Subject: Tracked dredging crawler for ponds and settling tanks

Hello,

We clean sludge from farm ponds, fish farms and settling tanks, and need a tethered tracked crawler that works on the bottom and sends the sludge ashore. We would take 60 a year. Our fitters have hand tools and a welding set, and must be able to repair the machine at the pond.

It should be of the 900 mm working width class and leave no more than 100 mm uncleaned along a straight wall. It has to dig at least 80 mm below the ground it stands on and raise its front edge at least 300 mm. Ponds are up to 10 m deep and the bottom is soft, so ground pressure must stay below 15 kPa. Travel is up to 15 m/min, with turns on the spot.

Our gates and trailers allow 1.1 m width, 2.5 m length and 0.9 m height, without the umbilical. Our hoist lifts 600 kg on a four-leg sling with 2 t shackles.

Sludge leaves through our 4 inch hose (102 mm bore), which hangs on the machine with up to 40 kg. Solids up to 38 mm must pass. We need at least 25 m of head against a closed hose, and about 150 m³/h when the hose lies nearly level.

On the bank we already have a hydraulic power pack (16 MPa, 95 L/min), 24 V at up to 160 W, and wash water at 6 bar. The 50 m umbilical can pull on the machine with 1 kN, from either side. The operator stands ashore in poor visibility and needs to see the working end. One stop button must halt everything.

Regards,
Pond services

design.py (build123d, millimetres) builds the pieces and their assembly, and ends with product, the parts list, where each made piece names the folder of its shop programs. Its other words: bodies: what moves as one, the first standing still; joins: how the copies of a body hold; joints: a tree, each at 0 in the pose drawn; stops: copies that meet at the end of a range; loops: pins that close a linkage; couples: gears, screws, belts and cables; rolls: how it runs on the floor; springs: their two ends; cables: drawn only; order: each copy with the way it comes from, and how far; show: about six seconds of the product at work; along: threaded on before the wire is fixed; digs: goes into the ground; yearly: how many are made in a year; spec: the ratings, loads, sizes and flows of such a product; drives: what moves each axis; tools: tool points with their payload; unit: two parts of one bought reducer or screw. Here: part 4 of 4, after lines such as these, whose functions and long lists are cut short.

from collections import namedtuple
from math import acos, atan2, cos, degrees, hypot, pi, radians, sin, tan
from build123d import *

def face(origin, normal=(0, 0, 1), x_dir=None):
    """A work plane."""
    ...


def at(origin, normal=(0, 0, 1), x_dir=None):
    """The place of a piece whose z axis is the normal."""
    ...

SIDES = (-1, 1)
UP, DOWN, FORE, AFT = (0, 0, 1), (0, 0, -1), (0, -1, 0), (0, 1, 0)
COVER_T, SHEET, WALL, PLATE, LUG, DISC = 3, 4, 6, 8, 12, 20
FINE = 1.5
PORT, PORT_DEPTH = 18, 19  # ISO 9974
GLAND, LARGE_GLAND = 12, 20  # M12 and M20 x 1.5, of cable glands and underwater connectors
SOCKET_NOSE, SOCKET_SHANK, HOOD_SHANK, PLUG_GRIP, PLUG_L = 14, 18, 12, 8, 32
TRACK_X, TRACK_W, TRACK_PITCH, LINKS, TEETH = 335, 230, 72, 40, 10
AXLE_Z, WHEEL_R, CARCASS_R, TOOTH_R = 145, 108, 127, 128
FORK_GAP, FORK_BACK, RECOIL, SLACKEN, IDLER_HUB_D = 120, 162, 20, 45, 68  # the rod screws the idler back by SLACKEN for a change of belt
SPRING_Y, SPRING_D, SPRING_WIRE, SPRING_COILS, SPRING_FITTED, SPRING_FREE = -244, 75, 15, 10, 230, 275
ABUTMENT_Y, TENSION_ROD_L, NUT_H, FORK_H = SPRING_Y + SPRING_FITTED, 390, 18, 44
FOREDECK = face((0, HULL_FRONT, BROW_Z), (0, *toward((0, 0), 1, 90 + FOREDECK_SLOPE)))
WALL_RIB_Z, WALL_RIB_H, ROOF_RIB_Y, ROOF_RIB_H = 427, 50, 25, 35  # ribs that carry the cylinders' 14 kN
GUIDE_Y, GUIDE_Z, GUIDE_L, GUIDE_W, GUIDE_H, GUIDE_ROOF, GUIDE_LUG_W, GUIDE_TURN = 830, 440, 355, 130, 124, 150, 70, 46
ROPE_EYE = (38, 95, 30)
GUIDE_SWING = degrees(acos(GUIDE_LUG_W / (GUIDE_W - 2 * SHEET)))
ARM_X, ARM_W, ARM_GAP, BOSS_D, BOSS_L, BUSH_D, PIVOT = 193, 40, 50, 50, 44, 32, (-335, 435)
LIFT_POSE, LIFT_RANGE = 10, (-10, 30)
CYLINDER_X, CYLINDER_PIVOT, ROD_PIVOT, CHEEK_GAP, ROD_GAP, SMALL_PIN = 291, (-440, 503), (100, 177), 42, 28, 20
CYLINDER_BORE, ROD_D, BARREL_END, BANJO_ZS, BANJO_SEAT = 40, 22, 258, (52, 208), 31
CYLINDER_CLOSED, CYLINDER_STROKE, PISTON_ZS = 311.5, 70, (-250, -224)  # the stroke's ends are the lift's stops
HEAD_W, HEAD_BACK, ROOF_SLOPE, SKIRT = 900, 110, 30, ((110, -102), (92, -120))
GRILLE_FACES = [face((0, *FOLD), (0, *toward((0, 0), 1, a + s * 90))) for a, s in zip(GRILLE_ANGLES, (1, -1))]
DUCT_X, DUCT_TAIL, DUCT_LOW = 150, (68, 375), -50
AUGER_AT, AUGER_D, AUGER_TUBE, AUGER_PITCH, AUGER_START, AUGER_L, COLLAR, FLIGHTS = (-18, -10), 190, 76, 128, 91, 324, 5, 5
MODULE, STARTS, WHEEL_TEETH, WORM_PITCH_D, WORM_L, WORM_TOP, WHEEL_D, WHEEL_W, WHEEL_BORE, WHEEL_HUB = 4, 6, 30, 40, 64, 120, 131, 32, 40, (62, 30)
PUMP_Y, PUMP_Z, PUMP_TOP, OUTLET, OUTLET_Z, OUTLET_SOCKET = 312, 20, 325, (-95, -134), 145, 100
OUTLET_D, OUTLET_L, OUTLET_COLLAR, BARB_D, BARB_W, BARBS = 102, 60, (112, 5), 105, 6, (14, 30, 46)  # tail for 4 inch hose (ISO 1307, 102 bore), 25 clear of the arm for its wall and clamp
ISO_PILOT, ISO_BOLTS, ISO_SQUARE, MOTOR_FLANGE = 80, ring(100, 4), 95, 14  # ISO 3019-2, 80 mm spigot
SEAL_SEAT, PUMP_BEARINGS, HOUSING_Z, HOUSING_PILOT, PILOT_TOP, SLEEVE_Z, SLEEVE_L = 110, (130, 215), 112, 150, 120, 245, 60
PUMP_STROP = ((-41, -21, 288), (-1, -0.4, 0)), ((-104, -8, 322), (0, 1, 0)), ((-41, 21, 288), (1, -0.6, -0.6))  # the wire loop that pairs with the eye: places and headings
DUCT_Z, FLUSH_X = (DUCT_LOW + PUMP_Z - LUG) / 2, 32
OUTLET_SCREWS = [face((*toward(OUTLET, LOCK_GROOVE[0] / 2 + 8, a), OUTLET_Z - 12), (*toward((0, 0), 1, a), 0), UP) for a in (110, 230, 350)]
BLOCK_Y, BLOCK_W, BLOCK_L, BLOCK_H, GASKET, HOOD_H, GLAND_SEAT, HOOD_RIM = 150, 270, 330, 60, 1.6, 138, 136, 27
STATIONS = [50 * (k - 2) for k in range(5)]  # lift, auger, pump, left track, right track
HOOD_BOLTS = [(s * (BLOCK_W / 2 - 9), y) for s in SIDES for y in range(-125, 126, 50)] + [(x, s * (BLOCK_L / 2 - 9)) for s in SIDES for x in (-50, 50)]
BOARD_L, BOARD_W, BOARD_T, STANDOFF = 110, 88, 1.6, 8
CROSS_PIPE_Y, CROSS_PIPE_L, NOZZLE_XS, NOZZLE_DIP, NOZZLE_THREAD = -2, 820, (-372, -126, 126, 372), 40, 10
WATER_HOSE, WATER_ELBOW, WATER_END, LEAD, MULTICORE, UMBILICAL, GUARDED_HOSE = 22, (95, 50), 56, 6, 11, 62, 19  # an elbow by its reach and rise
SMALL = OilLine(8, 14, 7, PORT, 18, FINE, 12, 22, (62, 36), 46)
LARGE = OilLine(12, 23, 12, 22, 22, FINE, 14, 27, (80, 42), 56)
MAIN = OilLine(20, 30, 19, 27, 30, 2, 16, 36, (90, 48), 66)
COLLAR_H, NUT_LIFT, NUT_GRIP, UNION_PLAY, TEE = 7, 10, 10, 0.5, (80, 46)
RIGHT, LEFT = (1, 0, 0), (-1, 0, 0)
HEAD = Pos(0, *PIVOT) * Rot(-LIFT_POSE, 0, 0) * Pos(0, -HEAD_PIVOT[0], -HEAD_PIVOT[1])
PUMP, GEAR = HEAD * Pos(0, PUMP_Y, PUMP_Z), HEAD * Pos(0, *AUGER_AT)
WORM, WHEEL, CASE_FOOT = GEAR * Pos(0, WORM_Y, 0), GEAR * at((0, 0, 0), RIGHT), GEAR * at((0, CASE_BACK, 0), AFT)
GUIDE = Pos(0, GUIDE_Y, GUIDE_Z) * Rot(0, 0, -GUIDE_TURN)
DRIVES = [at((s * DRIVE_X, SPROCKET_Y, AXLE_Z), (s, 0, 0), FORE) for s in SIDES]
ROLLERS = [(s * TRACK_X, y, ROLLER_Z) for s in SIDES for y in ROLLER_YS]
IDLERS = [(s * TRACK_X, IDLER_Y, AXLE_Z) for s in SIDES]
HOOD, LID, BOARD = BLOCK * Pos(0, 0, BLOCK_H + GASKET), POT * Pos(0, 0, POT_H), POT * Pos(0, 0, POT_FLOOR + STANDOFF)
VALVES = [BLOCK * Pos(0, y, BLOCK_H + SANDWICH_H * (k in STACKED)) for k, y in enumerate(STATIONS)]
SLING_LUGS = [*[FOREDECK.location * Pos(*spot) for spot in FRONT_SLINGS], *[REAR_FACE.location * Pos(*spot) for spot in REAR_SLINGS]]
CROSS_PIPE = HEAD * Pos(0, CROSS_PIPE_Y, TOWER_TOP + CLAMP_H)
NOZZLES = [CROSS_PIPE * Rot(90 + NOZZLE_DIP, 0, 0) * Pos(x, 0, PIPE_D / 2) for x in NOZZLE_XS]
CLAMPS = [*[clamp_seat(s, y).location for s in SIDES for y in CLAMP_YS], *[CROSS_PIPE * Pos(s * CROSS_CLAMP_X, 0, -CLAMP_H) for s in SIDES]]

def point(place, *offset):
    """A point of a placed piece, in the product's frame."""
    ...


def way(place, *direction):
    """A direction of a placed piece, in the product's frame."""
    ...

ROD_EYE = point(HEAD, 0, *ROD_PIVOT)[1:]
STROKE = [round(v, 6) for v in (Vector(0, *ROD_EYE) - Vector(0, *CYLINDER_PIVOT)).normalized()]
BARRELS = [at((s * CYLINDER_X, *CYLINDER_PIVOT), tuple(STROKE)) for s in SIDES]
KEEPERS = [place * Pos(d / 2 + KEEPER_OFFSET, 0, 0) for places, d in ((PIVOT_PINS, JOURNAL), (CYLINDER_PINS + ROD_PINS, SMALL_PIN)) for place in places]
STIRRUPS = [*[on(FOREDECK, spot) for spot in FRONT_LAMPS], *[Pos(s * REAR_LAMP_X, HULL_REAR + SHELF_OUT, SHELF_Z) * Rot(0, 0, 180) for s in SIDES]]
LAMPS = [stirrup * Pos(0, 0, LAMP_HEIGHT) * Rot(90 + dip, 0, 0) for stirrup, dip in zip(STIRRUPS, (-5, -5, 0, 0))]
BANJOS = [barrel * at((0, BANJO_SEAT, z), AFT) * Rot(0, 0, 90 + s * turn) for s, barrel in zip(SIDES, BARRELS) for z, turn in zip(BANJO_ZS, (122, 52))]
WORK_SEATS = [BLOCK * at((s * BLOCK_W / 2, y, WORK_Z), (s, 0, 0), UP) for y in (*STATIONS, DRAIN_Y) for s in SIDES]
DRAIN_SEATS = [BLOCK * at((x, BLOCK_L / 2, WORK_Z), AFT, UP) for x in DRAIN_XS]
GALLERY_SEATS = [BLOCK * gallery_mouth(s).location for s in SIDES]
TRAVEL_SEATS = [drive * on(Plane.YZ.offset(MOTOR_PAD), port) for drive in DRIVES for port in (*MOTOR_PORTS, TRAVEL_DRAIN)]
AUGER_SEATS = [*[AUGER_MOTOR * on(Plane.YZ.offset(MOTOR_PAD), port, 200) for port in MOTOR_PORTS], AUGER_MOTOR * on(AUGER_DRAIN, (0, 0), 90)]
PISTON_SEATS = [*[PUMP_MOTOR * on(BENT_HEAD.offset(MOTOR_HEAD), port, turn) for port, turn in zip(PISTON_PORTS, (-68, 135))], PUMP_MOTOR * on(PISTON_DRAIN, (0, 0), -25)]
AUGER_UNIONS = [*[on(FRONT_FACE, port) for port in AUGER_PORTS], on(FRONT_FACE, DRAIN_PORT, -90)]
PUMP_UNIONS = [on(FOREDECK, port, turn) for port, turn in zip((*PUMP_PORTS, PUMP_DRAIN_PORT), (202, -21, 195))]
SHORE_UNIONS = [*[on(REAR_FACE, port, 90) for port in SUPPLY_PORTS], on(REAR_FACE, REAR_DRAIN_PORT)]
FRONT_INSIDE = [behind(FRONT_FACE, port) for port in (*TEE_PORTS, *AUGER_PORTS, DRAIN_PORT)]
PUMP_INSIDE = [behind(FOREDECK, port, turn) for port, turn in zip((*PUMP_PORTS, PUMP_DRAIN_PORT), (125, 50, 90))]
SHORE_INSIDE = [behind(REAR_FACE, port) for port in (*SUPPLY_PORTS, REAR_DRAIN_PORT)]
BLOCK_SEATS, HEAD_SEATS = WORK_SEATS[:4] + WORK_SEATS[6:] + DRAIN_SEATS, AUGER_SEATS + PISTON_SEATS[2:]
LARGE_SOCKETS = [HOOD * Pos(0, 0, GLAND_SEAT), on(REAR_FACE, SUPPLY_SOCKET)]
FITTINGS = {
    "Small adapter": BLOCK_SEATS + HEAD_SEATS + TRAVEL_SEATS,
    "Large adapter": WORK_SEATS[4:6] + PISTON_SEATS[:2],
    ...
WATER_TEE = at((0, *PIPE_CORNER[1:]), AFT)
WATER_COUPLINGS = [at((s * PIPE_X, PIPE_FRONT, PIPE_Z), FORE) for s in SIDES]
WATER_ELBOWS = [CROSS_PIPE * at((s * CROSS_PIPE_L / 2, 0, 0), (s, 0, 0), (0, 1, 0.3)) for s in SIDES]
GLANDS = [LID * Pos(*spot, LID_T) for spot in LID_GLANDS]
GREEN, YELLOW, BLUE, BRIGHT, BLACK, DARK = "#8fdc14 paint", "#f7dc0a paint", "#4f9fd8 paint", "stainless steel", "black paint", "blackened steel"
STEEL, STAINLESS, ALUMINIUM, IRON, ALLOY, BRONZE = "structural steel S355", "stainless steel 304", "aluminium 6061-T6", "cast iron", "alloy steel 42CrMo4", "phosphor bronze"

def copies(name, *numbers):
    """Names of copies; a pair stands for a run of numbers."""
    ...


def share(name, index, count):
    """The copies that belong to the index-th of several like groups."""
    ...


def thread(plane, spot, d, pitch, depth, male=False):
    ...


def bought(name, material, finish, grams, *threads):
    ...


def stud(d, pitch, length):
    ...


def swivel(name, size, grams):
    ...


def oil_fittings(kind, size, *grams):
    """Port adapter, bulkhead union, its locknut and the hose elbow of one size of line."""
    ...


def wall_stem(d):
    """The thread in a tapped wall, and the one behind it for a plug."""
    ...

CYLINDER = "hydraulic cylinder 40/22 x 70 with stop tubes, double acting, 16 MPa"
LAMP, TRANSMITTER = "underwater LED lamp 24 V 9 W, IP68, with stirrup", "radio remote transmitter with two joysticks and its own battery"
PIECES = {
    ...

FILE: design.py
    "Cylinder barrel": bought(CYLINDER, STEEL, GREEN, 2200, *[thread(face((0, BANJO_SEAT, z), AFT), (0, 0), 14, FINE, 11) for z in BANJO_ZS]),
    "Cylinder rod": bought(CYLINDER, "steel C45", "chrome", 1050),
    **{f"{name} valve": bought(f"proportional solenoid valve 4/3, motor spool, {flow} L/min at 1 MPa, ISO 4401-03, 24 V 19 W", IRON, "dark grey paint", 1950)
       for name, flow in (("Lift", 1), ("Auger", 32), ("Travel", 8))},
    "Pump valve": bought("soft-shift solenoid valve 4/2, motor spool, 55 L/min at 1 MPa, ISO 4401-03, 24 V 19 W", IRON, "dark grey paint", 1450),
    "Holding valve": bought("double counterbalance valve, seat type, relieving at 17 MPa, ISO 4401-03 sandwich", STEEL, "zinc steel", 1400),
    **oil_fittings("Small", SMALL, 50, 75, 12, 110),
    **oil_fittings("Large", LARGE, 70, 100, 16, 200),
    **oil_fittings("Main", MAIN, 110, 170, 26, 380),
    "Hose end": swivel("straight hose end", SMALL, 80),
    "Main hose end": swivel("straight hose end", MAIN, 290),
    "Hose tee": swivel("tee with two hose ends", SMALL, 300),
    "Port plug": bought("port plug M18x1.5 with seal", STAINLESS, BRIGHT, 35, stud(PORT, FINE, 12)),
    "Banjo": bought("banjo hose end DN8 with hose-burst valve in its hollow bolt M14x1.5", STEEL, "brass", 130, stud(14, FINE, 9)),
    "Pipe tee": bought("compression tee 22 mm with hose end", STAINLESS, BRIGHT, 320),
    "Pipe coupling": bought("compression coupling 22 mm with hose end", STAINLESS, BRIGHT, 230),
    "Pipe elbow": bought("compression elbow 22 mm with hose end", STAINLESS, BRIGHT, 290),
    "Nozzle": bought("flat jet nozzle 3 mm, M10", STAINLESS, BRIGHT, 28, stud(10, 1.5, NOZZLE_THREAD)),
    "Clamp half": bought("pipe clamp half DIN 3015, 22 mm", "PP", "#12917a plastic", 12),
    "Clamp plate": bought("cover plate DIN 3015 size 3", STAINLESS, BRIGHT, 30),
    "Lamp stirrup": bought(LAMP, STAINLESS, BRIGHT, 80, stud(10, 1.5, 18)),
    "Lamp body": bought(LAMP, STAINLESS, BRIGHT, 750),
    "Lamp lenses": bought(LAMP, "PC", "white plastic", 16),
    "Lamp face": bought(LAMP, "PC", "black plastic", 15),
    "Camera": bought("underwater camera 24 V 2 W, IP68, M12x1.5 stem with socket", STAINLESS, BRIGHT, 70, *wall_stem(GLAND)),
    "Transmitter case": bought(TRANSMITTER, "PA6-GF30", "#ff8408 plastic", 1500),
    "Transmitter panel": bought(TRANSMITTER, ALUMINIUM, "aluminium", 200),
    "Transmitter guard": bought(TRANSMITTER, "PA6", "grey plastic", 120),
    "Transmitter rail": bought(TRANSMITTER, ALUMINIUM, "aluminium", 50),
    "Transmitter stick": bought(TRANSMITTER, "PA6", "black plastic", 50),
    "Transmitter knob": bought(TRANSMITTER, "PA6", "black plastic", 5),
    "Transmitter strap": bought(TRANSMITTER, "PA6", "black plastic", 15),
}

# ---------------------------------------------------------------- bodies, joins and joints

HANDS = {1: "left", 2: "right"}
WHEELS = {**{4 * (i - 1) + k: f"{hand} roller {k}" for i, hand in HANDS.items() for k in range(1, 5)}, 9: "left idler", 10: "right idler"}


def hub_of(k):
    return f"Roller-{k}" if k <= len(ROLLERS) else f"Idler hub-{k - len(ROLLERS)}"


def axle_of(k):
    return f"Roller axle-{k}" if k <= len(ROLLERS) else f"Idler axle-{k - len(ROLLERS)}"


def flights_of(i):
    return copies(f"{HANDS[i].capitalize()} flight", (1, FLIGHTS))


def singles(*names):
    return [f"{name}-1" for name in names]


def every(**counts):
    """All copies of pieces, by their counts."""
    return [copy for name, count in counts.items() for copy in copies(name.replace("_", " "), (1, count))]


RADIO_PARTS = every(Transmitter_case=1, Transmitter_panel=1, Transmitter_guard=2, Transmitter_rail=2, Transmitter_stick=2, Transmitter_knob=6, Transmitter_strap=1)
BODIES = {
    "hull": ["Tub-1"],
    "head": [*singles("Shroud", "Grille", "Tower", "Tower plate", "Duct floor", "Pump seat", "Gear case", "Blind cap", "Seal cap", "Auger motor", "Volute", "Wear plate",
                      "Outlet spigot", "Seal plate", "Bearing housing", "Lifting eye", "Mechanical seal seat", "Pump motor", "Cross pipe", "Roof rib", "Housing O-ring", "Pump motor O-ring",
                      "Compensator", "Drain plug"),
             *every(Arm_plate=4, Arm_top=2, Arm_bottom=2, Pivot_boss=2, Pivot_bush=4, Rod_pin=2, End_plate=2, Grille_bar=2, Grille_lug=4, Grille_screw=20, Head_ear=4, Auger_stub=2,
                    Stub_screw=8, Case_screw=4, Gear_cover=2, Cover_screw=16, Oil_seal=3, Auger_motor_screw=4, Volute_screw=4, Pump_screw=6, Pump_motor_screw=4, Pipe_elbow=2,
                    Nozzle_stub=4, Nozzle=4, Duct_wall=2, Port_boss=2, Outlet_screw=3, Thrust_outer_ring=4, Port_plug=3, Case_dowel=2, Sand_seal=3, Bearing_shim=2, Cartridge_screw=3, Seat_stay=2),
             *copies("Cover O-ring", 1, 2), *copies("Cap O-ring", 1, 2), *copies("Volute O-ring", 1, 2), "Anode-3", *copies("Small adapter", (14, 17)), *copies("Large adapter", 3, 4),
             *copies("Keeper", 6, 7), *copies("Keeper screw", (11, 14)), *copies("Bearing outer ring", 21, 22), *copies("Bearing inner ring", 23, 24),
             *copies("Small elbow", (14, 17)), *copies("Large elbow", 3, 4), *copies("Clamp half", 5, 6, 11, 12), *copies("Clamp plate", 5, 6), *copies("Clamp screw", (9, 12))],
    "auger": [*singles("Wheel shaft", "Worm wheel", "Wheel key"), *every(Auger_tube=2, Drive_hub=2, Tail_hub=2, Hub_screw=2, Auger_key=2), *flights_of(1), *flights_of(2),
              *copies("Bearing inner ring", 21, 22), *copies("Bearing outer ring", 23, 24), *copies("Silt seal", 21, 22)],
    "worm": [*singles("Worm", "Worm key", "Auger coupling", "Auger motor shaft"), *copies("Set screw", 1, 3), *copies("Thrust inner ring", 1, 2)],
    "impeller": [*singles("Pump shaft", "Impeller", "Impeller washer", "Impeller screw", "Mechanical seal head", "Pump coupling", "Pump motor shaft", "Impeller shim"), "Set screw-2",
                 *every(Pump_key=2), *copies("Thrust inner ring", 3, 4)],
    "guide": ["Guide channel-1", "Guide roof-1", "Guide doubler-1", "Rope lug-1", "Pivot boss-3", *copies("Pivot bush", 5, 6)],
    **{f"{hand} sprocket": [*[f"{name}-{i}" for name in ("Drive shaft", "Sprocket", "Locknut", "Sealing cap", "Travel motor shaft")], *share("Sprocket screw", i, 6),
                            *share("Taper bearing cone", i, 2)] for i, hand in HANDS.items()},
    **{f"{hand} fork": [*[f"{name}-{i}" for name in ("Idler fork", "Idler axle", "Fork block", "Tension rod", "Spring seat", "Jam nut")], *share("Tension nut", i, 3), *share("Idler screw", i, 2),
                        *share("Slide shoe", i, 2), *share("Bearing inner ring", 8 + i, 2), *share("Circlip", 8 + i, 2)] for i, hand in HANDS.items()},
    **{name: [hub_of(k), *([f"Idler disc-{k - 8}"] if k > 8 else []), *share("Bearing outer ring", k, 2), *share("Silt seal", k, 2)] for k, name in WHEELS.items()},
    **{f"{hand} barrel": [f"Cylinder barrel-{i}", *share("Banjo", i, 2)] for i, hand in HANDS.items()},
    **{f"{hand} rod": [f"Cylinder rod-{i}"] for i, hand in HANDS.items()},
}


def joined(how, first, *others):
    return [[other, first, how] for other in others]


# Welds are MIG fillets, TIG on the stainless pipe. Screws go in with medium-strength threadlocker.
JOINS = [
    *joined("weld", "Tub-1", *every(Cross_member=2), *singles("Front wall", "Rear wall", "Left shoulder", "Right shoulder")),
    *joined("weld", "Deck frame-1", *singles("Front wall", "Rear wall", "Left shoulder", "Right shoulder")),
    *joined("weld", "Front wall-1", *every(Cheek=2, Arm_ear=4, Ear_bridge=2, Wall_rib=1, Sling_lug=2)),
    *joined("weld", "Wall rib-1", *every(Cheek=2)),
    *joined("weld", "Rear wall-1", *every(Lamp_shelf=2, Guide_lug=2, Left_shoulder=1, Right_shoulder=1), *copies("Sling lug", 3, 4)),
    *joined("weld", "Guide channel-1", "Guide roof-1", "Guide doubler-1", "Pivot boss-3"),
    *joined("weld", "Guide doubler-1", "Rope lug-1", "Pivot boss-3"),
    *joined("weld", "Roof rib-1", "Shroud-1", *every(End_plate=2)),
    *joined("weld", "Shroud-1", *every(End_plate=2, Grille_bar=1, Arm_plate=4, Head_ear=4, Tower=1, Duct_wall=2, Duct_floor=1, Pump_seat=1)),
    *joined("weld", "Duct wall-1", "Duct wall-2"),
    *joined("weld", "Tower-1", "Tower plate-1"),
    *joined("weld", "Cross pipe-1", *every(Nozzle_stub=4)),
    *joined("crimp", "Cross pipe-1", *every(Pipe_elbow=2)),
    *joined("press", "Wheel shaft-1", "Worm wheel-1"),
    *joined("press", "Volute-1", "Outlet spigot-1"),
    *joined("press", "Seal cap-1", "Oil seal-3", "Sand seal-3"),
    *joined("press", "Seal plate-1", "Mechanical seal seat-1", "Thrust outer ring-3"),
    *joined("press", "Bearing housing-1", "Thrust outer ring-4"),
    *joined("press", "Gear case-1", *copies("Thrust outer ring", 1, 2), *every(Case_dowel=2)),
    *joined("press", "Pump shaft-1", "Mechanical seal head-1", *copies("Thrust inner ring", 3, 4)),
    *joined("press", "Worm-1", *copies("Thrust inner ring", 1, 2)),
    *joined("press", "Wheel shaft-1", *copies("Bearing inner ring", 21, 22)),
    *joined("rests", "Deck cover-1", "Transmitter case-1"),
    *[join for k in (1, 2, 3) for join in joined("press", f"Pivot boss-{k}", *share("Pivot bush", k, 2))],
    *[join for k in WHEELS for join in joined("press", hub_of(k), *share("Bearing outer ring", k, 2), *share("Silt seal", k, 2))],
    *[join for i, hand in HANDS.items() for join in (
        *joined("weld", f"{hand.capitalize()} shoulder-1", f"Cheek-{i}", f"Cheek ear-{i}", *share("Clamp pad", i, 2)),
        *joined("weld", f"Ear bridge-{i}", *share("Arm ear", i, 2)),
        *joined("weld", f"Track beam-{i}", *share("Cross cap", i, 2), *share("Cross gusset", i, 4), *share("Slide rail", i, 2),
                *[f"{name}-{i}" for name in ("Spring abutment", "Beam end", "Motor plate", "Belt skid")]),
        *[join for k in (1, 2) for join in joined("weld", f"Cross cap-{2 * i - 2 + k}", f"Cross member-{k}", *share("Cross gusset", 2 * i - 2 + k, 2))],
        *joined("weld", f"Motor plate-{i}", *share("Motor rib", i, 2)),
        *joined("weld", f"Spring abutment-{i}", f"Stop tube-{i}"),
        *joined("weld", f"Idler fork-{i}", f"Fork block-{i}"),
        *[join for plate in share("Arm plate", i, 2) for join in joined("weld", plate, f"Arm top-{i}", f"Arm bottom-{i}", f"Pivot boss-{i}")],
        *joined("weld", f"End plate-{i}", *every(Grille_bar=2), *copies("Grille lug", i, i + 2)),
        *joined("weld", f"Auger tube-{i}", f"Drive hub-{i}", f"Tail hub-{i}", *flights_of(i)),
        *joined("weld", f"Duct wall-{i}", "Duct floor-1", "Pump seat-1", f"Port boss-{i}"),
        *joined("weld", f"Seat stay-{i}", "Pump seat-1", f"Arm plate-{i + 1}"),
        *joined("weld", f"Idler hub-{i}", f"Idler disc-{i}"),
        *joined("press", f"Tail hub-{i}", f"Bearing outer ring-{22 + i}", f"Silt seal-{20 + i}"),
        *joined("press", f"Gear cover-{i}", f"Oil seal-{i}", f"Sand seal-{i}", f"Bearing outer ring-{20 + i}"),
        *joined("press", f"Drive housing-{i}", *share("Taper bearing cup", i, 2), f"Drive seal-{i}"),
        *joined("press", f"Drive shaft-{i}", f"Sealing cap-{i}", *share("Taper bearing cone", i, 2)),
        *joined("crimp", f"{hand.capitalize()} deck pipe-1", "Pipe tee-1", f"Pipe coupling-{i}"))],
]


def hinge(name, parent, place, axis=RIGHT, moves=None, **more):
    return {"name": name, "type": "hinge", "on": parent, "moves": moves or name, "at": list(place), "axis": list(axis), **more}


ROD_RANGE = [CYLINDER_CLOSED + out - (Vector(*ROD_EYE) - Vector(*CYLINDER_PIVOT)).length for out in (0, CYLINDER_STROKE)]
GUIDE_RANGE = [GUIDE_TURN - GUIDE_SWING, GUIDE_TURN + GUIDE_SWING]
JOINTS = [
    *[hinge(f"{hand} sprocket", "hull", drive.position) for hand, drive in zip(HANDS.values(), DRIVES)],
    hinge("lift", "hull", (0, *PIVOT), LEFT, "head", range=[angle - LIFT_POSE for angle in LIFT_RANGE]),
    hinge("auger", "head", GEAR.position),
    hinge("worm", "head", WORM.position, way(WORM, *UP)),
    hinge("impeller", "head", point(PUMP, 0, 0, PUMP_BEARINGS[0]), way(PUMP, *DOWN)),
    hinge("guide", "hull", GUIDE.position, UP, range=GUIDE_RANGE, holds_by="load"),
    *[{"name": f"{hand} recoil", "type": "slide", "on": "hull", "moves": f"{hand} fork", "at": list(IDLERS[i - 1]), "axis": list(AFT), "range": [0, RECOIL],
       "holds_by": [f"Recoil spring-{i}", f"Spring seat-{i}"]} for i, hand in HANDS.items()],
    *[hinge(name, "hull" if k <= 8 else f"{HANDS[k - 8]} fork", (ROLLERS + IDLERS)[k - 1]) for k, name in WHEELS.items()],
    *[hinge(f"{hand} barrel", "hull", barrel.position, range=[-26, 24]) for hand, barrel in zip(HANDS.values(), BARRELS)],
    *[{"name": f"{hand} rod", "type": "slide", "on": f"{hand} barrel", "moves": f"{hand} rod", "at": point(barrel, 0, 0, BARREL_END), "axis": STROKE, "range": ROD_RANGE}
      for hand, barrel in zip(HANDS.values(), BARRELS)],
]

# ---------------------------------------------------------------- hoses and cables


def mouth(body, place, size):
    """The mouth of a fitting and the way out of it: an elbow by its reach and rise, a straight one by its length."""
    if isinstance(size, tuple):
        return [body, point(place, size[0], 0, size[1]), way(place, *RIGHT)]
    return [body, point(place, 0, 0, size), way(place, *UP)]


def into(end):
    return [end[0], end[1], [-v for v in end[2]]]


def line(d, *stations, finish="black rubber"):
    """A hose or cable; a bare point lies on the hull, and takes its direction from its neighbours."""
    stations = [list(s) if isinstance(s[0], str) else ["hull", list(s)] for s in stations]
    for before, here, after in zip(stations, stations[1:], stations[2:]):
        if len(here) == 2:
            here.append(list(((Vector(*here[1]) - Vector(*before[1])).normalized() + (Vector(*after[1]) - Vector(*here[1])).normalized()).normalized()))
    return {"d": d, "finish": finish, "through": stations}


def hose(d, start, *rest):
    return line(d, start, *rest[:-1], into(rest[-1]))


def elbow_on(seat, size=SMALL, body="hull"):
    return mouth(body, seat * Pos(0, 0, NUT_LIFT), size.elbow)


def end_on(seat, size=SMALL):
    return mouth("hull", seat, NUT_LIFT + size.end)


def plug_tail(k, kind="Plug"):
    return mouth("hull", FITTINGS[kind][k], PLUG_L)


def in_guide(x, z):
    """Where a line leaves the umbilical's sleeve."""
    return ["guide", point(GUIDE, x, GUIDE_L - 80, z), way(GUIDE, *FORE)]


def from_board(x, y, gland):
    return ["hull", point(BOARD, x, y, BOARD_T), list(UP)], mouth("hull", GLANDS[gland], -12), mouth("hull", GLANDS[gland], 26)


def lamp_back(k):
    return mouth("hull", LAMPS[k], -62)


# Oil: 16 MPa and 88 L/min for pump, auger and tracks together. The umbilical's 50 m of DN25 lose 0.6 MPa there and back, and end in DN20 tails;
# valve, tails and work hoses leave 14 MPa for the pump motor and 13.5 for the auger motor. All four motors drain to a line of their own.
HOSES = [
    line(UMBILICAL, into(in_guide(0, 50)), ["guide", point(GUIDE, 0, GUIDE_L + 5, 38), way(GUIDE, 0, 1, -0.3)], (375, 1200, 330), (560, 1285, 135), (790, 1375, 34), ["hull", [1090, 1358, 32], [1, -0.3, 0]]),
    hose(MAIN.hose, elbow_on(SHORE_UNIONS[0], MAIN), (-56, 808, 605), (6, 875, 630), (56, 932, 593), (115, 982, 517), in_guide(-15, 54)),
    hose(MAIN.hose, elbow_on(SHORE_UNIONS[1], MAIN), (72, 790, 603), (72, 862, 640), (91, 932, 607), (162, 962, 516), in_guide(15, 54)),
    hose(WATER_HOSE, mouth("hull", WATER_TEE, WATER_END), (-14, 843, 539), (13, 901, 509), (154, 971, 479), in_guide(0, 31)),
    hose(SMALL.hose, end_on(SHORE_UNIONS[2]), (-7, 848, 501), (50, 905, 515), in_guide(0, 73)),
    hose(8, mouth("guide", GUIDE * at(ROPE_EYE, AFT), 17), in_guide(18, 33)),  # the strain rope, without its shackle
    line(4, *[["head", point(PUMP, *spot), way(PUMP, *heading)] for spot, heading in PUMP_STROP], finish=BRIGHT),
    *[hose(WATER_HOSE, mouth("hull", coupling, WATER_END), (s * 319, -470, 558), (s * 328, -540, 566), ["head", [s * 446, -648, 480]], mouth("head", elbow, WATER_ELBOW))  # the arch pays out as the head goes down
      for s, coupling, elbow in zip(SIDES, WATER_COUPLINGS, WATER_ELBOWS)],
    # The pump's two loops keep bends of three diameters through the whole lift
    hose(LARGE.hose, elbow_on(PUMP_UNIONS[0], LARGE), ["head", [-171, -373, 680]], elbow_on(PISTON_SEATS[1], LARGE, "head")),
    hose(LARGE.hose, elbow_on(PUMP_UNIONS[1], LARGE), ["head", [250, -384, 597]], elbow_on(PISTON_SEATS[0], LARGE, "head")),
    hose(GUARDED_HOSE, elbow_on(PUMP_UNIONS[2]), (-108, -227, 624), (-36, -305, 708), ["head", [-10, -372, 719]], ["head", [-13, -477, 740]], elbow_on(PISTON_SEATS[2], body="head")),
    hose(SMALL.hose, end_on(AUGER_UNIONS[0]), (135, -420, 490), ["head", [135, -520, 585]], ["head", [118, -620, 560]], elbow_on(AUGER_SEATS[1], body="head")),
    hose(SMALL.hose, end_on(AUGER_UNIONS[1]), (108, -420, 478), ["head", [120, -520, 558]], ["head", [108, -620, 530]], elbow_on(AUGER_SEATS[0], body="head")),
    hose(SMALL.hose, elbow_on(AUGER_UNIONS[2]), (-93, -332, 331), (1, -432, 400), ["head", [42, -470, 418]], ["head", [130, -541, 369]], elbow_on(AUGER_SEATS[2], body="head")),
    *[hose(SMALL.hose, mouth("hull", FITTINGS["Hose tee"][1 - k] * Rot(0, 0, 90 - 90 * s), TEE), *[(s * x, y, z) for x, y, z in path], mouth(f"{hand} barrel", BANJOS[2 * i - 2 + k], (SMALL.elbow[0], 10)))
      for (i, hand), s in zip(HANDS.items(), SIDES)
      for k, path in enumerate((((144, -383, 416), (147, -479, 522), (175, -539, 533)), ((142, -364, 419), (170, -510, 561), (210, -559, 538))))],
    # Inside the hull
    hose(MAIN.hose, elbow_on(GALLERY_SEATS[0], MAIN), (55, 446, 438), end_on(SHORE_INSIDE[1], MAIN)),
    hose(MAIN.hose, elbow_on(GALLERY_SEATS[1], MAIN), (-34, 23, 458), (-55, 284, 455), end_on(SHORE_INSIDE[0], MAIN)),
    hose(SMALL.hose, end_on(FRONT_INSIDE[4]), (-109, 1, 447), (-123, 238, 418), elbow_on(DRAIN_SEATS[0])),
    hose(SMALL.hose, elbow_on(DRAIN_SEATS[1]), (-44, 464, 422), (-20, 606, 480), end_on(SHORE_INSIDE[2])),
    hose(SMALL.hose, elbow_on(PUMP_INSIDE[2]), (50, 60, 480), (80, 300, 452), elbow_on(DRAIN_SEATS[2])),
    *[hose(SMALL.hose, elbow_on(WORK_SEATS[k]), (s * 154, -3, 403), (s * 90, -110, 400 - 35 * k), end_on(FRONT_INSIDE[k])) for k, s in enumerate(SIDES)],
    hose(SMALL.hose, elbow_on(WORK_SEATS[2]), (-122, 52, 467), (1, 1, 497), (94, -125, 494), end_on(FRONT_INSIDE[3])),
    hose(SMALL.hose, elbow_on(WORK_SEATS[3]), (160, 1, 417), end_on(FRONT_INSIDE[2])),
    *[hose(LARGE.hose, elbow_on(WORK_SEATS[4 + k], LARGE), (s * 160, 37, 471), (s * 102, -25, 483), elbow_on(PUMP_INSIDE[k], LARGE)) for k, s in enumerate(SIDES)],
    *[hose(SMALL.hose, elbow_on(WORK_SEATS[near]), (s * 205, 320, 430), ["hull", [s * 172, 390, 240], list(DOWN)], end_on(TRAVEL_SEATS[end])) for s, near, end in ((-1, 6, 0), (1, 9, 3))],
    hose(SMALL.hose, elbow_on(WORK_SEATS[7]), (105, 216, 445), (-88, 295, 481), ["hull", [-126, 382, 285], list(DOWN)], end_on(TRAVEL_SEATS[1])),
    hose(SMALL.hose, elbow_on(WORK_SEATS[8]), (-109, 325, 476), (7, 375, 451), ["hull", [153, 391, 342], list(DOWN)], end_on(TRAVEL_SEATS[4])),
    *[hose(SMALL.hose, elbow_on(WORK_SEATS[10 + k]), (s * 160, 352, 398), ["hull", [s * 110, 387, 278], list(DOWN)], end_on(TRAVEL_SEATS[2 + 3 * k])) for k, s in enumerate(SIDES)],
]
# Rails: 24 V, 5.7 A from the shore cabinet, which sends 28 V into the umbilical's 2 x 2.5 mm2 over 50 m, fused at 10 A on the driver board;
# 5 V, 0.1 A from the board's regulator.
# Nine valve coils (0.8 A each, five at once) are pulsed by the board's low-side switches Q1 to Q9, through a 10 x 0.75 mm2 cable into the valve hood. They meter the lift cylinders,
# the auger motor and the two travel motors, and switch the pump motor. There are no encoders.
# Four lamps (0.4 A each) hang on Q10 and Q11, each on its own cable. The camera takes 24 V at the board, and its video pair goes ashore beside the RS-485 pair.
# The leak probe is a pair of pads on the board. The stop button ashore cuts the 24 V rail and the power pack, and the valves centre by their springs.
# Pot and hood are wired and shut on the bench. The pot's seven leads end in wet-mate plugs; lamps and umbilical plug into the walls from outside.
CABLES = [
    line(MULTICORE, *from_board(0, 36, 4), (6, 621, 426), into(plug_tail(2, "Large plug"))),
    line(MULTICORE, plug_tail(1, "Large plug"), (32, 849, 530), (67, 921, 465), (84, 983, 453), into(in_guide(-18, 32))),
    line(MULTICORE, *from_board(0, -36, 0), (-1, 453, 419), (5, 279, 502), (1, 192, 517), into(plug_tail(0, "Large plug"))),
    *[line(3, into(mouth("hull", LARGE_SOCKETS[0], -HOOD_SHANK)), (s * 14, BLOCK_Y + 0.4 * y, 402), ["hull", point(valve, s * 42, 0, 62), [s, 0, 0]])
      for y, valve in zip(STATIONS, VALVES) for s in SIDES if y or s > 0],
    *[line(LEAD, *from_board(s * 38, -30, gland), (s * 110, 520, 385), (s * 240, 380, 440), (s * 240, 0, 440), (s * 180, -140, 440), into(plug_tail(4 + k))) for k, (s, gland) in enumerate(((-1, 6), (1, 1)))],
    *[line(LEAD, plug_tail(k), (s * 154, -187, 577), (s * 182, -160, 583), lamp_back(k)) for k, s in enumerate(SIDES)],
    *[line(LEAD, *from_board(s * 46, 12, gland), (s * 110, 590, 390), into(plug_tail(6 + k))) for k, (s, gland) in enumerate(((-1, 5), (1, 2)))],
    *[line(LEAD, plug_tail(2 + k), (s * 138, 778, 485), (s * 140, 725, 552), (s * 172, 672, 555), lamp_back(2 + k)) for k, s in enumerate(SIDES)],
    line(LEAD, *from_board(20, 36, 3), (9, 556, 374), (-50, 268, 474), (-88, -96, 457), (-89, -136, 454), into(plug_tail(8))),
]

# ---------------------------------------------------------------- order of assembly


def put(names, direction=None, travel=120):
    step = {"put": [names] if isinstance(names, str) else list(names)}
    return {**step, "from": list(direction), "travel": travel} if direction else step


def each(names, places, travel=40):
    """Pieces that go in along their own axes."""
    return [put(name, way(place, *UP), travel) for name, place in zip(names, places)]


def through_hatch(name, place, out=15):
    """The way of a piece that is screwed on from inside the hull."""
    x, y, z = point(place, 0, 0, out)
    inward = [[60 - x, 560 - y, 0]] if y > 0 else [[0, -80 - y, 0], [0, 0, 22], [60 - x, 130, 0]]
    return {"put": [name], "path": [way(place, 0, 0, out), [0, 0, 478 - z], *inward, [0, 0, 200]]}


def screwed_on(name, *numbers, travel=30):
    """Fittings and plugs that go on along their own axes."""
    return [put(copy, way(FITTINGS[name][int(copy.split("-")[1]) - 1], *UP), travel) for copy in copies(name, *numbers)]


def from_inside(name, *numbers, out=25):
    return [through_hatch(copy, FITTINGS[name][int(copy.split("-")[1]) - 1], out) for copy in copies(name, *numbers)]


def group(name, *steps):
    return {"group": name, "steps": list(steps)}


def bearing(k, kind="Bearing"):
    return [f"{kind} inner ring-{k}", f"{kind} outer ring-{k}"]


def pinned(name, k):
    """A pin, its keeper and the keeper's screws."""
    keeper = KEEPERS[k - 1]
    return put(name, way(keeper, *UP), 70), put(f"Keeper-{k}", way(keeper, *RIGHT), 8), put(share("Keeper screw", k, 2), way(keeper, *UP), 14)


OUT, IN = {1: LEFT, 2: RIGHT}, {1: RIGHT, 2: LEFT}
HEAD_UP, HEAD_DOWN, HEAD_FORE, HEAD_AFT = (way(HEAD, *d) for d in (UP, DOWN, FORE, AFT))
GRILLE_OUT = [way(HEAD * plane.location, *UP) for plane in GRILLE_FACES]

WELD_HULL = [
    put("Tub-1"), put(every(Cross_member=2), DOWN), *[put(share("Cross cap", i, 2), OUT[i]) for i in HANDS], put("Front wall-1", FORE, 250), put("Wall rib-1", AFT),
    *[step for i, hand in HANDS.items() for step in (
        group(f"{hand} side", put(f"{hand.capitalize()} shoulder-1"), put(f"Cheek ear-{i}", FORE), put(f"Cheek-{i}", FORE, 350), put(share("Clamp pad", i, 2), IN[i])), put(f"@{hand} side", OUT[i]),
        group(f"{hand} abutment", put(f"Spring abutment-{i}"), put(f"Stop tube-{i}", FORE)),
        group(f"{hand} beam", put(f"Track beam-{i}"), put(f"@{hand} abutment", DOWN, 150), put(f"Beam end-{i}", DOWN, 150), put(f"Motor plate-{i}", IN[i]), put(share("Motor rib", i, 2), IN[i]),
              put([f"Belt skid-{i}", *share("Slide rail", i, 2)], UP)),
        put(f"@{hand} beam", OUT[i]), put(share("Cross gusset", i, 4), OUT[i]))],
    put("Rear wall-1", AFT), put("Deck frame-1", UP), put(every(Arm_ear=4), FORE), put(every(Ear_bridge=2), FORE), put(every(Lamp_shelf=2, Guide_lug=2), AFT),
    *each(every(Sling_lug=4), SLING_LUGS),
]
RUNNING_GEAR = [
    *[group(name, put(hub_of(k)), *([put(f"Idler disc-{k - 8}", RIGHT)] if k > 8 else []), put(axle_of(k), RIGHT, 150),
            *[step for i in HANDS for step in (put(bearing(2 * k - 2 + i), OUT[i]), put(f"Circlip-{2 * k - 2 + i}", OUT[i]), put(f"Silt seal-{2 * k - 2 + i}", OUT[i]))]) for k, name in WHEELS.items()],
    *[step for i, hand in HANDS.items() for step in (
        group(f"{hand} yoke", put(f"Idler fork-{i}"), put(f"Fork block-{i}", AFT)),
        group(f"{hand} tensioner", put(f"Tension rod-{i}"), put(f"Tension nut-{3 * i - 1}", FORE, 150), put(f"Tension nut-{3 * i - 2}", FORE), put(f"@{hand} yoke", FORE),
              put(f"Spring seat-{i}", AFT, 300), put(f"Recoil spring-{i}", AFT, 300), put(f"@{hand} idler", FORE, 150),
              *[put(f"{name}-{2 * i - 2 + j}", OUT[j], 45) for j in HANDS for name in ("Slide shoe", "Idler screw")]),
        put(f"@{hand} tensioner", FORE, 600), *[{"put": [name], "path": [[0, 55, 0], [0, 0, -150]]} for name in (f"Tension nut-{3 * i}", f"Jam nut-{i}")],
        group(f"{hand} drive", put(f"Drive housing-{i}"), put([f"Taper bearing cone-{2 * i}", f"Taper bearing cup-{2 * i}"], OUT[i]), put(f"Drive seal-{i}", OUT[i]),
              put(f"Drive shaft-{i}", OUT[i]), put([f"Taper bearing cone-{2 * i - 1}", f"Taper bearing cup-{2 * i - 1}"], IN[i]), put(f"Locknut-{i}", IN[i]),
              put(f"Travel motor O-ring-{i}", IN[i]), put([f"Travel motor-{i}", f"Travel motor shaft-{i}"], IN[i]), put(share("Travel motor screw", i, 4), IN[i], 200), put(f"Sealing cap-{i}", OUT[i])),
        put(f"@{hand} drive", OUT[i], 400), put(share("Housing screw", i, 6), OUT[i], 30), put(f"Sprocket-{i}", OUT[i]), put(share("Sprocket screw", i, 6), OUT[i], 40))],
    *[step for k in range(1, 9) for step in (put(f"@{WHEELS[k]}", DOWN), *[put(f"Axle screw-{2 * k - 2 + i}", OUT[i], 30) for i in HANDS])],
    *screwed_on("Small adapter", (18, 23)), *screwed_on("Hose end", (1, 6)),
    {"put": every(Track_belt=2), "in_place": "wound"},  # endless: hooked on the sprocket, and levered over the idler while that is screwed back
]
CONTROLS = [
    group("valve block", put("Manifold-1"), put(every(Holding_valve=3), UP), put(every(Lift_valve=1, Auger_valve=1, Travel_valve=2, Pump_valve=1), UP), put(every(Valve_screw=8, Stack_screw=12), UP),
          put("Hood gasket-1", UP, 150), put("Valve hood-1", UP, 150), put(every(Hood_screw=len(HOOD_BOLTS), Hood_socket=1), UP, 150), put([*every(Anode=2), "Port plug-4"], FORE), put("Port plug-5", AFT),
          *[step for part in ("adapter", "elbow") for size, count in (("Small", len(BLOCK_SEATS)), ("Large", 2), ("Main", 2)) for step in screwed_on(f"{size} {part}", (1, count))]),
    {"put": ["@valve block"], "path": [[0, 0, 10], [0, 120, 0], [0, 0, 340]]}, put(every(Manifold_screw=4), DOWN, 25),
    group("lid", put("Junction lid-1"), {"put": ["Lid O-ring-1"], "in_place": "opened"}, put(every(Gland=5, Large_gland=2), UP)),
    group("junction", put("Junction pot-1"), put(every(Standoff=4), UP), put("Driver board-1", UP), put(every(Board_screw=4), UP), put("@lid", UP), put(every(Lid_screw=6), UP)),
    put("@junction", UP, 350), put(every(Pot_screw=3), DOWN, 20),
]
BUILD_HEAD = [
    *[group(f"{hand} arm", put(f"Arm plate-{2 * i - 1}"), put([f"Arm top-{i}", f"Arm bottom-{i}", f"Pivot boss-{i}"], RIGHT), put(f"Arm plate-{2 * i}", RIGHT)) for i, hand in HANDS.items()],
    *[group(f"{hand} auger", put(f"Auger tube-{i}"), put(f"Drive hub-{i}", IN[i]), put(f"Tail hub-{i}", OUT[i]), *[put(flight, OUT[i], 400) for flight in flights_of(i)],
            put(bearing(22 + i), OUT[i]), put(f"Silt seal-{20 + i}", OUT[i])) for i, hand in HANDS.items()],
    *[group(f"{hand} cover", put(f"Gear cover-{i}"), put(f"Oil seal-{i}", OUT[i]), put(f"Sand seal-{i}", OUT[i]), put(f"Cover O-ring-{i}", IN[i])) for i, hand in HANDS.items()],
    group("cap", put("Seal cap-1"), put("Oil seal-3", HEAD_UP), put("Sand seal-3", HEAD_UP), put("Cap O-ring-2", HEAD_DOWN)),
    group("wheel", put("Wheel shaft-1"), put("Wheel key-1", HEAD_AFT), put("Worm wheel-1", RIGHT, 170), *[put(bearing(20 + i), OUT[i]) for i in HANDS]),
    group("auger drive", put("Gear case-1"), put("@wheel", RIGHT, 200),
          put("Worm-1", HEAD_UP, 150), put(bearing(1, "Thrust"), HEAD_DOWN), put(bearing(2, "Thrust"), HEAD_UP),
          put(["Port plug-3", "Cap O-ring-1", "Bearing shim-1"], HEAD_DOWN), put("Compensator-1", HEAD_UP), put(every(Case_dowel=2), HEAD_AFT), put("Anode-3", RIGHT),
          put("Blind cap-1", HEAD_DOWN), put(share("Cover screw", 3, 4), HEAD_DOWN), put("@cap", HEAD_UP), put(share("Cover screw", 4, 4), HEAD_UP), put("Worm key-1", RIGHT, 10),
          *[step for i, hand in HANDS.items() for step in (put(f"@{hand} cover", OUT[i]), put(share("Cover screw", i, 4), OUT[i]), put(f"Auger key-{i}", HEAD_AFT), put(f"@{hand} auger", OUT[i]),
                                                          put(f"Hub screw-{i}", HEAD_FORE))]),
    group("auger motor", put(singles("Auger motor", "Auger motor shaft")), put("Auger coupling-1", HEAD_DOWN), put("Set screw-1", RIGHT)),
    group("pump motor", put(singles("Pump motor", "Pump motor shaft")), put("Pump coupling-1", HEAD_DOWN), put("Set screw-2", RIGHT)),
    group("rotor", put("Pump shaft-1"), put(bearing(3, "Thrust"), HEAD_DOWN), put(bearing(4, "Thrust"), HEAD_UP), put("Pump key-2", RIGHT)),
    group("pump cartridge", put("Seal plate-1"), put("Mechanical seal seat-1", HEAD_DOWN), put("Housing O-ring-1", HEAD_UP), put("@rotor", HEAD_UP), put("Bearing shim-2", HEAD_UP),
          put("Bearing housing-1", HEAD_UP, 220), put(every(Cartridge_screw=3), HEAD_UP), put("Drain plug-1", HEAD_AFT), put("Lifting eye-1", RIGHT, 25),
          put("Mechanical seal head-1", HEAD_DOWN), put("Impeller shim-1", HEAD_DOWN), put("Pump key-1", RIGHT), put("Impeller-1", HEAD_DOWN), put("Impeller washer-1", HEAD_DOWN), put("Impeller screw-1", HEAD_DOWN),
          put("Pump motor O-ring-1", HEAD_UP), put("@pump motor", HEAD_UP),  # the impeller is turned by hand until the key enters
          *[{"put": [f"Pump motor screw-{k}"], "path": [way(PUMP, 0, 0, 27), way(PUMP, 2 * x, 2 * y, 0)]} for k, (x, y) in enumerate(ISO_BOLTS, 1)]),
    group("casing", put("Volute-1"), put("Outlet spigot-1", HEAD_UP), *each(every(Outlet_screw=3), [PUMP * seat.location for seat in OUTLET_SCREWS])),

    group("spray bar", put("Cross pipe-1"), put(every(Nozzle_stub=4), way(NOZZLES[0], *UP)), put(every(Nozzle=4), way(NOZZLES[0], *UP)), *[put(f"Pipe elbow-{i}", OUT[i]) for i in HANDS]),
    group("head", put("Shroud-1"), put("Roof rib-1", HEAD_DOWN, 300), *[put(f"Duct wall-{i}", OUT[i]) for i in HANDS], put(every(Port_boss=2), HEAD_AFT),
          put(["Duct floor-1", "Pump seat-1"], HEAD_AFT, 300), put(every(Head_ear=4, Tower=1), HEAD_UP),
          put("Tower plate-1", HEAD_UP), *[put(f"End plate-{i}", OUT[i]) for i in HANDS], put(every(Grille_bar=2, Grille_lug=4), HEAD_FORE),
          *[put(f"@{hand} arm", HEAD_AFT) for hand in HANDS.values()], put(every(Seat_stay=2), HEAD_DOWN), *[put(copies("Pivot bush", i, 5 - i), OUT[i], 30) for i in HANDS],
          {"put": ["@auger drive"], "path": [way(HEAD, 0, -out, rise) for out, rise in ((45, 0), (20, 5), (12, 4), (230, 0))]},  # over the lip and onto its dowels
          put(every(Case_screw=4), HEAD_AFT, 30), put(copies("Port plug", 1, 2), HEAD_AFT, 20),
          *[step for i in HANDS for step in (put(f"Auger stub-{i}", OUT[i]), put(share("Stub screw", i, 4), OUT[i]))],
          put("Wear plate-1", HEAD_UP), put("Volute O-ring-1", HEAD_UP), put("@casing", HEAD_UP, 350), put(every(Volute_screw=4), HEAD_UP),
          put("@auger motor", HEAD_UP, 200), put(every(Auger_motor_screw=4), HEAD_UP, 180), put("Set screw-3", RIGHT, 30),
          put("Volute O-ring-2", HEAD_UP), put("@pump cartridge", HEAD_UP, 350), put(every(Pump_screw=6), HEAD_UP, 45),
          *[step for part in ("adapter", "elbow") for step in screwed_on(f"Small {part}", (14, 17), travel=18) + screwed_on(f"Large {part}", 4, 3, travel=18)],
          put(copies("Clamp half", 5, 6), HEAD_UP), put("@spray bar", HEAD_UP, 200), put(copies("Clamp half", 11, 12), HEAD_UP), put(copies("Clamp plate", 5, 6), HEAD_UP),
          put(copies("Clamp screw", (9, 12)), HEAD_UP, 50), put("Grille-1", HEAD_FORE), *[put(share("Grille screw", i, 10), GRILLE_OUT[i - 1], 15) for i in HANDS]),
]
FINAL = [
    put("@head", FORE, 400), *[step for i in HANDS for step in pinned(f"Pivot pin-{i}", i)],
    *[step for i in HANDS for step in ({"put": [f"Cylinder barrel-{i}", f"Cylinder rod-{i}"], "path": [[0, -15, 0], [0, 0, 200]]},
                                        *pinned(f"Cylinder pin-{i}", 3 + i), *pinned(f"Rod pin-{i}", 5 + i))],
    *each(every(Banjo=4), BANJOS),
    put("Camera-1", way(FOREDECK.location, *UP), 20), *from_inside("Plug", 9),
    *screwed_on("Small union", (1, 7)), *screwed_on("Large union", 1, 2), *screwed_on("Main union", 1, 2),
    *from_inside("Small union nut", 2, 1, out=WALL_RIB_H + 5), *from_inside("Hose end", 11, 10, out=WALL_RIB_H - 5),
    *from_inside("Small union nut", (3, 7)), *from_inside("Large union nut", 1, 2), *from_inside("Main union nut", 1, 2),
    *from_inside("Hose end", (12, 15)), *from_inside("Main hose end", 1, 2), *from_inside("Large elbow", 7, 8, out=11), *from_inside("Small elbow", 20),
    *screwed_on("Hose tee", 1, 2), *screwed_on("Hose end", (7, 9)), *screwed_on("Small elbow", 18, 19), *screwed_on("Large elbow", 5, 6), *screwed_on("Main elbow", 3, 4),
    group("guide", put("Guide channel-1"), put("Guide doubler-1", UP, 180), put(["Guide roof-1", "Pivot boss-3", "Rope lug-1"], UP, 180), put("Pivot bush-5", DOWN), put("Pivot bush-6", UP)),
    put("@guide", way(GUIDE, *AFT)), *pinned("Pivot pin-3", 3),
    group("deck pipes", put("Pipe tee-1"), *[put(f"{hand.capitalize()} deck pipe-1", OUT[i]) for i, hand in HANDS.items()], put(every(Pipe_coupling=2), FORE),
          *[put(f"Clamp half-{k}", way(clamp, *DOWN), 30) for k, clamp in enumerate(CLAMPS[:4], 1)]),
    *[step for k, stirrup in enumerate(STIRRUPS, 1) for step in (
        put([f"Lamp {part}-{k}" for part in ("stirrup", "body", "lenses", "face")], way(stirrup, *UP)),
        through_hatch(f"Lamp nut-{k}", stirrup * at((0, 0, -WALL), DOWN)) if k <= 2 else put(f"Lamp nut-{k}", DOWN))],
    *screwed_on("Socket", (1, 4)), *screwed_on("Large socket", 1),
    *from_inside("Plug", (5, 8)), *from_inside("Large plug", 3), *screwed_on("Plug", (1, 4)), *screwed_on("Large plug", 1, 2),
    {"put": ["Deck cover-1"], "path": [[0, -40, 0], [0, 0, 200]]}, put(every(Deck_screw=18), UP, 14),
    put("@deck pipes", UP), *each(copies("Clamp half", (7, 10)), CLAMPS), *each(every(Clamp_plate=4), CLAMPS),
    *each([share("Clamp screw", k, 2) for k in range(1, 5)], CLAMPS, 50),
    put(RADIO_PARTS, UP),
]


def drive_for(distance):
    """The crawler's travel with the turn of its sprockets."""
    turn = 360 * distance / (TEETH * TRACK_PITCH)
    return {"roll": distance, "left sprocket": turn, "right sprocket": turn}


product = {
    "name": "Tracked submersible dredging crawler",
    "yearly": 60,
    "pieces": PIECES,
    "bodies": BODIES,
    "joins": JOINS,
    "joints": JOINTS,
    "loops": [{"between": [f"{hand} rod", "head"], "at": [s * CYLINDER_X, *ROD_EYE], "axis": list(RIGHT)} for s, hand in zip(SIDES, HANDS.values())],
    "stops": [*[{"joint": "guide", "at": angle, "between": ["Guide channel-1", "Guide lug-2"]} for angle in GUIDE_RANGE],
              *[{"joint": f"{hand} recoil", "at": 0, "between": [f"Tension nut-{3 * i}", f"Spring abutment-{i}"]} for i, hand in HANDS.items()],
              *[{"joint": f"{hand} recoil", "at": RECOIL, "between": [f"Spring seat-{i}", f"Stop tube-{i}"]} for i, hand in HANDS.items()]],
    "couples": [{"follows": "worm", "drive": "auger", "ratio": -WHEEL_TEETH / STARTS, "between": ["Worm-1", "Worm wheel-1"], "unit": True},
                *[{"follows": WHEELS[k], "drive": f"{hand} sprocket", "between": [f"Roller-{k}" if k <= 8 else f"Idler disc-{i}", f"Sprocket-{i}"], "belt": f"Track belt-{i}"}
                  for i, hand in HANDS.items() for k in (*range(4 * i - 3, 4 * i + 1), 8 + i)]],
    "springs": [{"copy": f"Recoil spring-{i}", "from": [f"{hand} fork", [s * TRACK_X, SPRING_Y, AXLE_Z]], "to": ["hull", [s * TRACK_X, ABUTMENT_Y, AXLE_Z]]}
                for (i, hand), s in zip(HANDS.items(), SIDES)],
    # At 16 MPa: a 315 cm3 motor gives 640 N m; two 40/22 cylinders pull 28 kN on a lever of 62 to 122 mm; a 50 cm3 motor gives 105 N m into the 5:1 worm stage; a 16 cm3 motor gives 38 N m.
    "drives": [*[{"joint": f"{hand} sprocket", "by": [f"Travel motor-{i}", f"Travel motor shaft-{i}"], "rated": 450, "peak": 600, "speed": 125, "brake": True} for i, hand in HANDS.items()],
               {"joint": "lift", "by": ["Cylinder barrel-1", "Cylinder rod-1"], "rated": 1500, "peak": 1700, "speed": 10, "brake": True},
               {"joint": "auger", "by": ["Auger motor-1", "Auger motor shaft-1"], "rated": 280, "peak": 400, "speed": 720},
               {"joint": "impeller", "by": ["Pump motor-1", "Pump motor shaft-1"], "rated": 33, "peak": 38, "speed": 16800}],
    "tools": [{"on": "Outlet spigot-1", "at": point(PUMP, *OUTLET, OUTLET_Z + OUTLET_L), "payload_kg": 40}],
    "rolls": {"along": list(FORE), "wheels": []},
    "digs": ["Grille-1", "End plate-1", "End plate-2", "Shroud-1"],
    "cables": HOSES + CABLES,
    "order": WELD_HULL + CONTROLS + RUNNING_GEAR + BUILD_HEAD + FINAL,
    "show": [{"light": True, "seconds": 0.3},
             {"move": {"lift": -9}, "seconds": 1},
             {"move": {**drive_for(500), "auger": 1080, "impeller": 2880, "guide": GUIDE_TURN}, "seconds": 2.5, "steady": True},
             {"move": {"lift": 18}, "seconds": 2},
             {"move": {**drive_for(0), "lift": 0, "guide": 0}, "seconds": 2}],
    "spec": {"grams": 460000, "volts": 24, "watts": 160, "ip": 68,
             "flows": [{"of": "water", "bar": 2, "in": point(HEAD, DUCT_X / 2 + 20, HEAD_BACK + 5, DUCT_Z), "out": point(PUMP, *OUTLET, OUTLET_Z + 50), "bore": 38},
                       {"of": "water", "bar": 6, "in": point(CROSS_PIPE, CROSS_PIPE_L / 2 - 10, 0, 0), "out": point(NOZZLES[0], 0, 0, 8), "bore": 3}]},
}
